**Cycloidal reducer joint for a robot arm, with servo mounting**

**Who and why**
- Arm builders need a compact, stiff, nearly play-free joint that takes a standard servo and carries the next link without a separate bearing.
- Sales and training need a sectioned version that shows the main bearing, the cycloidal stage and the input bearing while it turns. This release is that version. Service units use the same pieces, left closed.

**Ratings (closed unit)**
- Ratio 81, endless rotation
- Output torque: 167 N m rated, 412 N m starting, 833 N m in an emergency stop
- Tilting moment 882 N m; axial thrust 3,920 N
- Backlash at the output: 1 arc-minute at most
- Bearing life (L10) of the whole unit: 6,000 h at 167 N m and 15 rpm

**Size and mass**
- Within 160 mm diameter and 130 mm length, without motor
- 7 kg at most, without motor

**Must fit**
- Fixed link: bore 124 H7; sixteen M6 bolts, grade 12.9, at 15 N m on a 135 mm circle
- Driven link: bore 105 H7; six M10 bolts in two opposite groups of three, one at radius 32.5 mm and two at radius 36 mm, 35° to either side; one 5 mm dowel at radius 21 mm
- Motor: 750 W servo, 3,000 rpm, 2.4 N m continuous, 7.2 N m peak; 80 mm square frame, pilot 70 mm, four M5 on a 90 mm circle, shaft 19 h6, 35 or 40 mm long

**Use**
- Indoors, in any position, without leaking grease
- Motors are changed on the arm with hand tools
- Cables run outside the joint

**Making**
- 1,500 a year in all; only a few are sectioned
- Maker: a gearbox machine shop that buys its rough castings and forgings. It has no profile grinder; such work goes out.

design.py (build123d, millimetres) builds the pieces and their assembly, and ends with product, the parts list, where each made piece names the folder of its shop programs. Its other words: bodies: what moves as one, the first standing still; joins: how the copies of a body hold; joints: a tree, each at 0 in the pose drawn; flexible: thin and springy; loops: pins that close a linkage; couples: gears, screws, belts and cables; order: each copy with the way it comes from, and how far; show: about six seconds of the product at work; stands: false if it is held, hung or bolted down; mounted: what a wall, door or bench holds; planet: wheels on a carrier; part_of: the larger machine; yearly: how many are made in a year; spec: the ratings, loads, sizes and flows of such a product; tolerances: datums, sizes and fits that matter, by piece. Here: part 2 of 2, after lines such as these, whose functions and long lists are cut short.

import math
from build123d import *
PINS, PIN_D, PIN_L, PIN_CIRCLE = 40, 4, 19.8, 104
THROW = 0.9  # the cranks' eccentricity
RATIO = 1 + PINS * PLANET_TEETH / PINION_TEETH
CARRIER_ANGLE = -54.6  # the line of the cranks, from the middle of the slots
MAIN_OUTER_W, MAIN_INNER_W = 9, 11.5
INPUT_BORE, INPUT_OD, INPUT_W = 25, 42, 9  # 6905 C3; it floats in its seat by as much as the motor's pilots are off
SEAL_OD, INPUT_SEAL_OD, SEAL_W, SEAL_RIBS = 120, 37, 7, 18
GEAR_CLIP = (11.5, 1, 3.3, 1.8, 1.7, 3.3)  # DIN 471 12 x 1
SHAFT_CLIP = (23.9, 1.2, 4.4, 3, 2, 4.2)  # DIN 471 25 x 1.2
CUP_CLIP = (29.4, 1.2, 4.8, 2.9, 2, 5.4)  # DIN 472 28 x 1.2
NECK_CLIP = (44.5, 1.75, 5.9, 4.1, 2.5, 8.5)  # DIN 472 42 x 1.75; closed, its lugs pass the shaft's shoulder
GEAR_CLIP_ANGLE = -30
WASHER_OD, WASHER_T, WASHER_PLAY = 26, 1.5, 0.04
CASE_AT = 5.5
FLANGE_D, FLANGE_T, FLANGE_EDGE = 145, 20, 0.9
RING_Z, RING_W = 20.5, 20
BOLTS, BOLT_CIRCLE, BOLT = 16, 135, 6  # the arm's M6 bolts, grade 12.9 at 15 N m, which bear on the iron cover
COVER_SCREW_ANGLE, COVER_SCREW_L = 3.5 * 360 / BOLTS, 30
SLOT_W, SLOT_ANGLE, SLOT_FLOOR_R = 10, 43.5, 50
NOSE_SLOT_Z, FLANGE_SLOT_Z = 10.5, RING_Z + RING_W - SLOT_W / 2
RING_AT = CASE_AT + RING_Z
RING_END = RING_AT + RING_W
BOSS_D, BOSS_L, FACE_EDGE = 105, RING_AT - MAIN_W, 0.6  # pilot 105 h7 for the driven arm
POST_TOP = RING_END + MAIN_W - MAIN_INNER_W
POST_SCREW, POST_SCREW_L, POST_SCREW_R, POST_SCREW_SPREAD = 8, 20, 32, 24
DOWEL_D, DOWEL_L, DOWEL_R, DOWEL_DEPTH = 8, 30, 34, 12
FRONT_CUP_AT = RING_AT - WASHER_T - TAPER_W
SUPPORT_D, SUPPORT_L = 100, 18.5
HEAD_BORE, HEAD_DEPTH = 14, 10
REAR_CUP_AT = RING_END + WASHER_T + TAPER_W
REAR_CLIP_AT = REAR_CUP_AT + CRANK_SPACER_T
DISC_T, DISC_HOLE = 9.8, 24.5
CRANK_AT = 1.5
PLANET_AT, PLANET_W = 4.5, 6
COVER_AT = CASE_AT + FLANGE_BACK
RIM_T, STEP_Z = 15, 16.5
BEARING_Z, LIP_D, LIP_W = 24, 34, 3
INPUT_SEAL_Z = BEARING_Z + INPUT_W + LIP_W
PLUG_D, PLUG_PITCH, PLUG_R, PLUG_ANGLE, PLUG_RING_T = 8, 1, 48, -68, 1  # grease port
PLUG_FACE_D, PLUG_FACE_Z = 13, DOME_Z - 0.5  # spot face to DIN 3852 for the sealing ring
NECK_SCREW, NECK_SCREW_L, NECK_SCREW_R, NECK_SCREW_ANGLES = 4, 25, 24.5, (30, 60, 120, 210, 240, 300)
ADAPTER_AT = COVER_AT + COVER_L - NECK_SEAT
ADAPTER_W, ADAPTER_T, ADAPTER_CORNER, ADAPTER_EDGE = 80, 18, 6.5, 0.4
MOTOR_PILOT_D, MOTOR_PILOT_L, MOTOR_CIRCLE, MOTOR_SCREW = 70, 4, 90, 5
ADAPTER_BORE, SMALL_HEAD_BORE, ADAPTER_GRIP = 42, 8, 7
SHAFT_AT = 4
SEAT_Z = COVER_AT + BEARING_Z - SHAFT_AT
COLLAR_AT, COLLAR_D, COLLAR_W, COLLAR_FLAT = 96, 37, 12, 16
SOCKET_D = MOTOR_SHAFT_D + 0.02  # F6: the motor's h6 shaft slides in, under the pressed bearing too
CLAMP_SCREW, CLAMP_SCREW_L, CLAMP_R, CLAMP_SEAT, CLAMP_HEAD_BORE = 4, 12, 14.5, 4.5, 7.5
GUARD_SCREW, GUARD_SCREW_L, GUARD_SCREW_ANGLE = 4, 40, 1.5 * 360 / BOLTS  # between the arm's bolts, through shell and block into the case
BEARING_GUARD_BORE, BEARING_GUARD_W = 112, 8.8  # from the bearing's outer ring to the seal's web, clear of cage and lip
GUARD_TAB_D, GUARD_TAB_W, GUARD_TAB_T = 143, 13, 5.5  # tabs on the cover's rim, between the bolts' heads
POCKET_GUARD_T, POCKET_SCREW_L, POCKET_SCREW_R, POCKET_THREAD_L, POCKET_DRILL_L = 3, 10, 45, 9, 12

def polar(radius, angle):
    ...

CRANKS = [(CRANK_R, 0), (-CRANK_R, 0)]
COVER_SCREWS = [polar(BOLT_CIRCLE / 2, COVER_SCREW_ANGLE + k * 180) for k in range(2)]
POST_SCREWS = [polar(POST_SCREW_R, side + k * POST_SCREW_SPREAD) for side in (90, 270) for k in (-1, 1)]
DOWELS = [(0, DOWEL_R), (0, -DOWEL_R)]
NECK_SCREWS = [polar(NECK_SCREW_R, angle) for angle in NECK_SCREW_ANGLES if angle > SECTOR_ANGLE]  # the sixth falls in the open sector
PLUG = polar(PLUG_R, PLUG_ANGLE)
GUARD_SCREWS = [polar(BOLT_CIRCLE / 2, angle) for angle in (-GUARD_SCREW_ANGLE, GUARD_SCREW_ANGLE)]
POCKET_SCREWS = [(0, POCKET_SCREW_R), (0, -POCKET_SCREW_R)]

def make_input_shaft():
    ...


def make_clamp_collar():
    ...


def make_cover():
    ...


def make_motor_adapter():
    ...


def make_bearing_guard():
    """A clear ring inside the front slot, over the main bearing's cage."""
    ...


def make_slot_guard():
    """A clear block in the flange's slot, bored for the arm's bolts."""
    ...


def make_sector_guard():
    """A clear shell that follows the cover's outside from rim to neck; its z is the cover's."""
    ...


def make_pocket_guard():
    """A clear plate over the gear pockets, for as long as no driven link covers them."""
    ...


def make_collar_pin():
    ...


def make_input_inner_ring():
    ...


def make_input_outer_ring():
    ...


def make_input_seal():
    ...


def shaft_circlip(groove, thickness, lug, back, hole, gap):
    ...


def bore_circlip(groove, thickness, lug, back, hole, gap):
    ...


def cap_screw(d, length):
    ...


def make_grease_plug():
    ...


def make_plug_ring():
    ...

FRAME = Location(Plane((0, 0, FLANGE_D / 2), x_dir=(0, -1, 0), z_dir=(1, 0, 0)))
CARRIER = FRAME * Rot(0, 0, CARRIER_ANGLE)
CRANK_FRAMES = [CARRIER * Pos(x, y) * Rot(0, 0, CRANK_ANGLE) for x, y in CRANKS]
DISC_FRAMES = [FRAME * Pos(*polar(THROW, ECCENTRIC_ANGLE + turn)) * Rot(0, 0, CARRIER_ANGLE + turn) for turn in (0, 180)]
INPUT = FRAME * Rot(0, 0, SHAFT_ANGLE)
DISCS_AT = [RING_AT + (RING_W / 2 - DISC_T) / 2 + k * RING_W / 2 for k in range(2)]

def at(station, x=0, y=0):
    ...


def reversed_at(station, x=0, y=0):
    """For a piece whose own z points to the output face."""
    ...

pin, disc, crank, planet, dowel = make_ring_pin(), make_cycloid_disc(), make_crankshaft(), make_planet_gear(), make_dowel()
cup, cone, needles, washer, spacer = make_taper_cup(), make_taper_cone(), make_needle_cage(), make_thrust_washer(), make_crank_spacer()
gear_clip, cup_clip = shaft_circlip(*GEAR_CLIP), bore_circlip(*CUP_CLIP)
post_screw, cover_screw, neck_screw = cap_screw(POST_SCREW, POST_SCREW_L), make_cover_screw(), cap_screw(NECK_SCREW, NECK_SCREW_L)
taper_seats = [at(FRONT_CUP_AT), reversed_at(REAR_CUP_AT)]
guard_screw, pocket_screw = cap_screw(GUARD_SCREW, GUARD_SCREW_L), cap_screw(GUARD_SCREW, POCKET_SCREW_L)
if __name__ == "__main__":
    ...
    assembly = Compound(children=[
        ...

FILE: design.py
        *[CARRIER * at(POST_TOP - DOWEL_DEPTH, *place) * dowel for place in DOWELS],  # Dowel
        *[CARRIER * at(POST_TOP + SUPPORT_L - HEAD_DEPTH, *place) * post_screw for place in POST_SCREWS],  # Carrier screw
        *[CARRIER * at(station, *place) * cup_clip for station in (FRONT_CUP_AT - CUP_CLIP[1], REAR_CLIP_AT) for place in CRANKS],  # Cup circlip
        *[CARRIER * at(REAR_CUP_AT, *place) * spacer for place in CRANKS],  # Crank spacer
        *[CARRIER * Pos(*place) * seat * cup for seat in taper_seats for place in CRANKS],  # Taper bearing cup
        *[frame * seat * cone for seat in taper_seats for frame in CRANK_FRAMES],  # Taper bearing cone
        *[frame * at(CRANK_AT) * crank for frame in CRANK_FRAMES],  # Crankshaft
        *[frame * at(station) * washer for station in (RING_AT - WASHER_T, RING_END) for frame in CRANK_FRAMES],  # Thrust washer
        *[frame * at(station, x) * needles for station, x in zip(DISCS_AT, (THROW, -THROW)) for frame in CRANK_FRAMES],  # Needle cage
        *[frame * at(station) * disc for frame, station in zip(DISC_FRAMES, DISCS_AT)],  # Cycloid disc
        *[frame * at(PLANET_AT) * planet for frame in CRANK_FRAMES],  # Planet gear
        *[FRAME * at(station, *polar(r, CARRIER_ANGLE)) * Rot(0, 0, GEAR_CLIP_ANGLE) * gear_clip for station in (PLANET_AT - GEAR_CLIP[1], PLANET_AT + PLANET_W) for r, _ in CRANKS],  # Gear circlip
        FRAME * at(COVER_AT) * make_cover(),  # Cover-1
        *[FRAME * at(COVER_AT + RIM_T, *place) * cover_screw for place in COVER_SCREWS],  # Cover screw
        FRAME * at(COVER_AT + PLUG_FACE_Z, *PLUG) * make_plug_ring(),  # Plug ring-1
        FRAME * at(COVER_AT + PLUG_FACE_Z + PLUG_RING_T, *PLUG) * make_grease_plug(),  # Grease plug-1
        FRAME * at(COVER_AT + BEARING_Z) * make_input_outer_ring(),  # Input bearing outer ring-1
        INPUT * at(COVER_AT + BEARING_Z) * make_input_inner_ring(),  # Input bearing inner ring-1
        FRAME * at(COVER_AT + BEARING_Z - NECK_CLIP[1]) * Rot(0, 0, -90) * bore_circlip(*NECK_CLIP),  # Neck circlip-1
        INPUT * at(COVER_AT + BEARING_Z + INPUT_W) * shaft_circlip(*SHAFT_CLIP),  # Shaft circlip-1
        FRAME * reversed_at(COVER_AT + INPUT_SEAL_Z + SEAL_W) * make_input_seal(),  # Input seal-1
        INPUT * at(SHAFT_AT) * make_input_shaft(),  # Input shaft-1
        INPUT * at(COLLAR_AT) * make_clamp_collar(),  # Clamp collar-1
        INPUT * at(COLLAR_AT + COLLAR_W / 2, CLAMP_SEAT, -CLAMP_R) * Rot(0, 90, 0) * cap_screw(CLAMP_SCREW, CLAMP_SCREW_L),  # Clamp screw-1
        INPUT * at(COLLAR_AT + COLLAR_W / 2, 0, COLLAR_FLAT) * Rot(-90, 0, 0) * make_collar_pin(),  # Collar pin-1
        FRAME * at(ADAPTER_AT) * make_motor_adapter(),  # Motor adapter-1
        *[FRAME * at(ADAPTER_AT + ADAPTER_GRIP, *place) * neck_screw for place in NECK_SCREWS],  # Adapter screw
        FRAME * at(RING_AT - MAIN_OUTER_W - BEARING_GUARD_W) * make_bearing_guard(),  # Bearing guard-1
        FRAME * at(CASE_AT + FLANGE_SLOT_Z - SLOT_W / 2) * make_slot_guard(),  # Slot guard-1
        FRAME * at(COVER_AT) * make_sector_guard(),  # Sector guard-1
        *[FRAME * at(COVER_AT + RIM_T + GUARD_TAB_T, *place) * guard_screw for place in GUARD_SCREWS],  # Guard screw
        CARRIER * at(-POCKET_GUARD_T) * make_pocket_guard(),  # Pocket guard-1
        *[CARRIER * reversed_at(-POCKET_GUARD_T, *place) * pocket_screw for place in POCKET_SCREWS],  # Pocket screw
    ])


def point(place):
    return [round(v, 4) for v in place.position]


def copies(name, *numbers):
    return [f"{name}-{n}" for n in numbers]


def made(folder, material, finish):
    return {"folder": folder, "material": material, "finish": finish}


def bought(name, material, finish, grams):
    return {"bought": name, "material": material, "finish": finish, "grams": grams}


def circlip(name, grams):
    return {**bought(name, "spring steel", "blackened spring steel", grams), "flexible": True}


def socket_screw(d, length):
    return {"bought": f"ISO4762 M{d}x{length}", "finish": "blackened steel"}


def put(names, way, travel):
    return {"put": names, "from": way, "travel": travel}


def main_bearing(n):
    return [f"Main bearing {part}-{n}" for part in ("inner ring", "balls", "outer ring")]


def crank_body(n):
    return [f"Crankshaft-{n}", f"Planet gear-{n}", *(copy for name in ("Taper bearing cone", "Thrust washer", "Needle cage", "Gear circlip") for copy in copies(name, n, n + 2))]


AXIS = REAR = [1, 0, 0]
FRONT = [-1, 0, 0]
SIDE = [0, -1, 0]  # where the slots and the sector open
MAIN_BEARING = "angular contact ball bearing 90 x 115 x 12, 40 degrees, RV main bearing series"
TAPER_BEARING = "taper roller bearing 12 x 28 x 10, 15 rollers 3.7 x 6.5, RV crank series"
INPUT_BEARING = "deep groove ball bearing 6905 ZZ C3, 25 x 42 x 9"
BEARING_STEEL, CASE_STEEL, IRON = "bearing steel 100Cr6", "case-hardening steel 16MnCr5", "ductile iron"
START_TORQUE, STOP_TORQUE, TILTING = 412, 833, 882  # N m at the output: starting, in an emergency stop, and across the axis; 167 is rated
THRUST, OVERHANG = 3920, 200  # N along the axis; mm from the main bearings' middle to the tilting load
MOTOR_PEAK = 7.2  # N m from a 750 W servo while it speeds up
MID_RING = at(RING_AT + RING_W / 2)

# There are no electrics: the motor, with its brake, encoder and cables, belongs to the arm that takes this unit.
product = {
    "name": "RV cycloidal joint reducer 20E-81 with servo adapter, sectioned",
    "yearly": 1500,  # of this size in all; only a few of them are sectioned
    "pieces": {
        "Case": made("case", IRON, "#8f847c steel"),
        "Output flange": made("output_flange", IRON, "ground steel"),
        "Support flange": made("support_flange", IRON, "ground steel"),
        "Cycloid disc": made("cycloid_disc", BEARING_STEEL, "ground steel"),
        "Crankshaft": made("crankshaft", CASE_STEEL, "ground steel"),
        "Planet gear": made("planet_gear", CASE_STEEL, "ground steel"),
        "Input shaft": made("input_shaft", CASE_STEEL, "ground steel"),
        "Clamp collar": made("clamp_collar", "stainless steel 303", "stainless steel"),
        "Cover": made("cover", "cast iron", "black paint"),
        "Motor adapter": made("motor_adapter", "aluminium 6061-T6", "black paint"),
        "Main spacer": made("main_spacer", "steel C45", "ground steel"),
        "Crank spacer": made("crank_spacer", "steel C45", "ground steel"),
        "Thrust washer": made("thrust_washer", BEARING_STEEL, "ground steel"),
        "Bearing guard": made("bearing_guard", "polycarbonate", "clear plastic"),
        "Slot guard": made("slot_guard", "polycarbonate", "clear plastic"),
        "Sector guard": made("sector_guard", "polycarbonate", "clear plastic"),
        "Pocket guard": made("pocket_guard", "polycarbonate", "clear plastic"),
        "Ring pin": bought("lapped roller 4 x 19.8, sorted in grades of 0.001 from 3.995 to 4.005", BEARING_STEEL, "ground steel", 1.95),
        # Main, taper and needle bearings are specials of the reducer trade; their sizes are those that fit this frame
        "Main bearing outer ring": bought(MAIN_BEARING, BEARING_STEEL, "ground steel", 98),
        "Main bearing inner ring": bought(MAIN_BEARING, BEARING_STEEL, "ground steel", 105),
        "Main bearing balls": bought(MAIN_BEARING, "steel balls in a polyamide cage", "dark grey plastic", 59),
        "Taper bearing cup": bought(TAPER_BEARING, BEARING_STEEL, "ground steel", 11),
        "Taper bearing cone": bought(TAPER_BEARING, BEARING_STEEL, "ground steel", 17),
        "Needle cage": bought("needle roller and cage bearing 20 x 26 x 10, 21 rollers 3 x 8.5, RV crank series", BEARING_STEEL, "ground steel", 12),
        "Input bearing outer ring": bought(INPUT_BEARING, BEARING_STEEL, "ground steel", 27),
        "Input bearing inner ring": bought(INPUT_BEARING, BEARING_STEEL, "ground steel", 15),
        "Output seal": bought("rotary shaft seal 105 x 120 x 7, type AS, nbr", "rubber NBR", "black rubber", 30),
        "Input seal": bought("rotary shaft seal 25 x 37 x 7, type AS, nbr", "rubber NBR", "black rubber", 7),
        "O-ring": {"bought": "ORING 120x2"},
        "Gear circlip": circlip("shaft circlip DIN 471 12 x 1, groove 11.5 x 1.1", 0.5),
        "Shaft circlip": circlip("shaft circlip DIN 471 25 x 1.2, groove 23.9 x 1.3", 1.9),
        "Cup circlip": circlip("bore circlip DIN 472 28 x 1.2, groove 29.4 x 1.3", 1.8),
        "Neck circlip": circlip("bore circlip DIN 472 42 x 1.75, groove 44.5 x 1.85", 5.4),
        "Dowel": bought("hardened pull dowel 8 m6 x 30, steel, ISO 8735", "hardened steel, 60 HRC", "ground steel", 10.6),
        "Collar pin": {**bought("slotted spring pin ISO 8752 2 x 6, heavy duty", "spring steel", "oiled spring steel", 0.09), "flexible": True},
        # The screws are of grade 12.9; those that turn, save the pocket screws, whose polycarbonate guard it would crack, go in with threadlocker. Neither it nor the grease is a piece
        "Carrier screw": socket_screw(POST_SCREW, POST_SCREW_L),
        "Cover screw": socket_screw(BOLT, COVER_SCREW_L),
        "Adapter screw": socket_screw(NECK_SCREW, NECK_SCREW_L),
        "Clamp screw": socket_screw(CLAMP_SCREW, CLAMP_SCREW_L),
        "Guard screw": socket_screw(GUARD_SCREW, GUARD_SCREW_L),
        "Pocket screw": socket_screw(GUARD_SCREW, POCKET_SCREW_L),
        "Grease plug": {**bought("screw plug DIN908 M8x1, steel, hexagon socket 4", "mild steel S235", "zinc steel", 5.1),
                        "threads": [{"male": True, "d": PLUG_D, "pitch": PLUG_PITCH, "from": [0, 0, -1.5], "to": [0, 0, -8]}]},
        "Plug ring": bought("flat sealing ring DIN 7603 8 x 11.5 x 1, copper, for M8", "copper", "copper", 0.45),
    },
    "bodies": {
        "case": ["Case-1"],
        "carrier": ["Output flange-1", "Support flange-1", "Main spacer-1", *copies("Dowel", 1, 2), *copies("Carrier screw", 1, 2, 3, 4),
                    *copies("Main bearing inner ring", 1, 2), *copies("Main bearing balls", 1, 2), *copies("Cup circlip", 1, 2, 3, 4),
                    *copies("Crank spacer", 1, 2), *copies("Taper bearing cup", 1, 2, 3, 4), "Pocket guard-1", *copies("Pocket screw", 1, 2)],
        "crank 1": crank_body(1),
        "crank 2": crank_body(2),
        "disc 1": ["Cycloid disc-1"],
        "disc 2": ["Cycloid disc-2"],
        "input": ["Input shaft-1", "Input bearing inner ring-1", "Shaft circlip-1", "Clamp collar-1", "Clamp screw-1", "Collar pin-1"],
    },
    "joins": [
        ["Output seal-1", "Case-1", "press"],
        ["Input seal-1", "Cover-1", "press"],
        ["Main bearing inner ring-1", "Output flange-1", "press"],
        ["Main bearing inner ring-2", "Support flange-1", "press"],
        *[[f"Dowel-{n}", flange, "press"] for n in (1, 2) for flange in ("Output flange-1", "Support flange-1")],
        *[[f"Taper bearing cup-{n}", "Output flange-1" if n < 3 else "Support flange-1", "press"] for n in (1, 2, 3, 4)],
        *[[f"Taper bearing cone-{n}", f"Crankshaft-{2 - n % 2}", "press"] for n in (1, 2, 3, 4)],
        ["Input bearing inner ring-1", "Input shaft-1", "press"],
        ["Clamp collar-1", "Input shaft-1", "clamp"],
        ["Collar pin-1", "Clamp collar-1", "press"],
    ],
    "joints": [
        {"name": "output", "type": "hinge", "on": "case", "moves": "carrier", "at": point(FRAME * MID_RING), "axis": AXIS},
        {"name": "input", "type": "hinge", "on": "case", "moves": "input", "at": point(FRAME * at(COVER_AT + BEARING_Z + INPUT_W / 2)), "axis": AXIS},
        *[{"name": f"crank {n}", "type": "hinge", "on": "carrier", "moves": f"crank {n}", "at": point(frame * MID_RING), "axis": AXIS} for n, frame in enumerate(CRANK_FRAMES, 1)],
        *[{"name": f"disc {n}", "type": "hinge", "on": "crank 1", "moves": f"disc {n}", "at": point(CRANK_FRAMES[0] * at(station + DISC_T / 2, x)), "axis": AXIS}
          for n, station, x in zip((1, 2), DISCS_AT, (THROW, -THROW))],
    ],
    "loops": [{"between": [f"disc {n}", "crank 2"], "at": point(CRANK_FRAMES[1] * at(station + DISC_T / 2, x)), "axis": AXIS}
              for n, station, x in zip((1, 2), DISCS_AT, (THROW, -THROW))],
    "couples": [
        *[{"follows": f"crank {n}", "drive": "input", "ratio": -PINS / RATIO, "between": [f"Planet gear-{n}", "Input shaft-1"], "planet": True} for n in (1, 2)],
        {"follows": "output", "drive": "crank 1", "ratio": -1 / PINS, "between": ["Cycloid disc-1", "Ring pin-8"], "planet": True},
    ],
    "order": [
        {"put": ["Output flange-1"]},
        put(copies("Cup circlip", 1, 2), FRONT, 20),
        put(copies("Taper bearing cup", 1, 2), REAR, 35),
        put(main_bearing(1), REAR, 45),
        put(["Case-1"], REAR, 55),
        put(copies("Ring pin", *range(1, PINS + 1)), REAR, 40),  # into the greased, open grooves
        {"group": "crank module", "steps": [
            {"put": copies("Crankshaft", 1, 2)},
            put(copies("Needle cage", 1, 2), FRONT, 40),
            put(["Cycloid disc-1"], FRONT, 40),
            put(copies("Thrust washer", 1, 2), FRONT, 30),
            put(copies("Taper bearing cone", 1, 2), FRONT, 30),
            put(copies("Needle cage", 3, 4), REAR, 25),
            put(["Cycloid disc-2"], REAR, 25),
            put(copies("Thrust washer", 3, 4), REAR, 15),
            put(copies("Taper bearing cone", 3, 4), REAR, 15)]},
        put(["@crank module"], REAR, 65),  # held by its tangs, whose flats keep both cranks in phase
        {"group": "support", "steps": [
            {"put": ["Support flange-1"]},
            put(copies("Cup circlip", 3, 4), REAR, 12),
            put(copies("Crank spacer", 1, 2), FRONT, 15),
            put(copies("Taper bearing cup", 3, 4), FRONT, 15),
            put(["Main spacer-1"], FRONT, 18),
            put(main_bearing(2), FRONT, 18)]},
        put(["@support"], REAR, 25),
        put(copies("Dowel", 1, 2), REAR, 35),
        put(copies("Carrier screw", 1, 2, 3, 4), REAR, 35),
        put(["Bearing guard-1"], FRONT, 20),
        put(["Output seal-1"], FRONT, 20),
        put(copies("Gear circlip", 3, 4), FRONT, 15),
        put(copies("Planet gear", 1, 2), FRONT, 15),
        put(copies("Gear circlip", 1, 2), FRONT, 10),
        put(["O-ring-1"], REAR, 15),
        {"group": "input shaft", "steps": [
            {"put": ["Input shaft-1"]},
            put(["Input bearing inner ring-1", "Input bearing outer ring-1"], REAR, 35),
            put(["Shaft circlip-1"], REAR, 30)]},
        {"group": "cover", "steps": [
            {"put": ["Cover-1"]},
            put(["@input shaft"], FRONT, 65),
            put(["Neck circlip-1"], FRONT, 80),
            put(["Input seal-1"], REAR, 30),
            put(["Plug ring-1"], REAR, 25),
            put(["Grease plug-1"], REAR, 30)]},
        put(["@cover"], REAR, 70),
        put(copies("Cover screw", 1, 2), REAR, 40),
        {"group": "collar", "steps": [
            {"put": ["Clamp collar-1"]},
            put(["Clamp screw-1"], [round(v, 4) for v in Plane(INPUT).x_dir], 25)]},
        put(["@collar"], REAR, 20),
        put(["Collar pin-1"], [round(v, 4) for v in Plane(INPUT).y_dir], 15),
        put(["Motor adapter-1"], REAR, 20),
        put(copies("Adapter screw", *range(1, len(NECK_SCREWS) + 1)), REAR, 35),
        put(["Slot guard-1"], SIDE, 40),
        put(["Sector guard-1"], SIDE, 60),
        put(copies("Guard screw", 1, 2), REAR, 45),
        put(["Pocket guard-1"], FRONT, 15),
        put(copies("Pocket screw", 1, 2), FRONT, 20),
    ],
    "show": [
        {"move": {"input": 720}, "seconds": 2, "steady": True},
        {"move": {"input": 720 + 90 * RATIO}, "seconds": 4, "steady": True},
    ],
    "spec": {
        "size": [ADAPTER_AT + ADAPTER_T + POCKET_GUARD_T + GUARD_SCREW, FLANGE_D, FLANGE_D],  # with the pocket guard and its screws' heads
        "grams": 6500,  # the sum of the pieces, with 0.1 kg of guards and their screws
        "mates": [["Case-1", f"PCD {BOLT_CIRCLE}"], ["Motor adapter-1", f"PCD {MOTOR_CIRCLE}"]],
        "loads": [{"joint": "output", "newton_metres": STOP_TORQUE},
                  {"on": "Output flange-1", "newtons": TILTING * 1000 / OVERHANG, "way": [0, 0, -1], "at": point(FRAME * MID_RING * at(-OVERHANG))},
                  {"on": "Output flange-1", "newtons": THRUST, "way": REAR, "at": point(CARRIER * Pos(0, -BOSS_D / 2 + 5))}],
        "work": [{"drive": "input", "by": "motor", "out": "output", "travel": 360 / RATIO, "newtons": START_TORQUE * 1000, "rated": MOTOR_PEAK * 1000}],
    },
    "tolerances": {"Input shaft": {"features": [{"at": [0, 0, SEAT_Z + INPUT_W], "d": SOCKET_D, "size": "H6"}]}},  # the socket's F6, from its lower limit
    "stands": False,
    "mounted": ["Case-1"],
    "part_of": "robot arm",
}
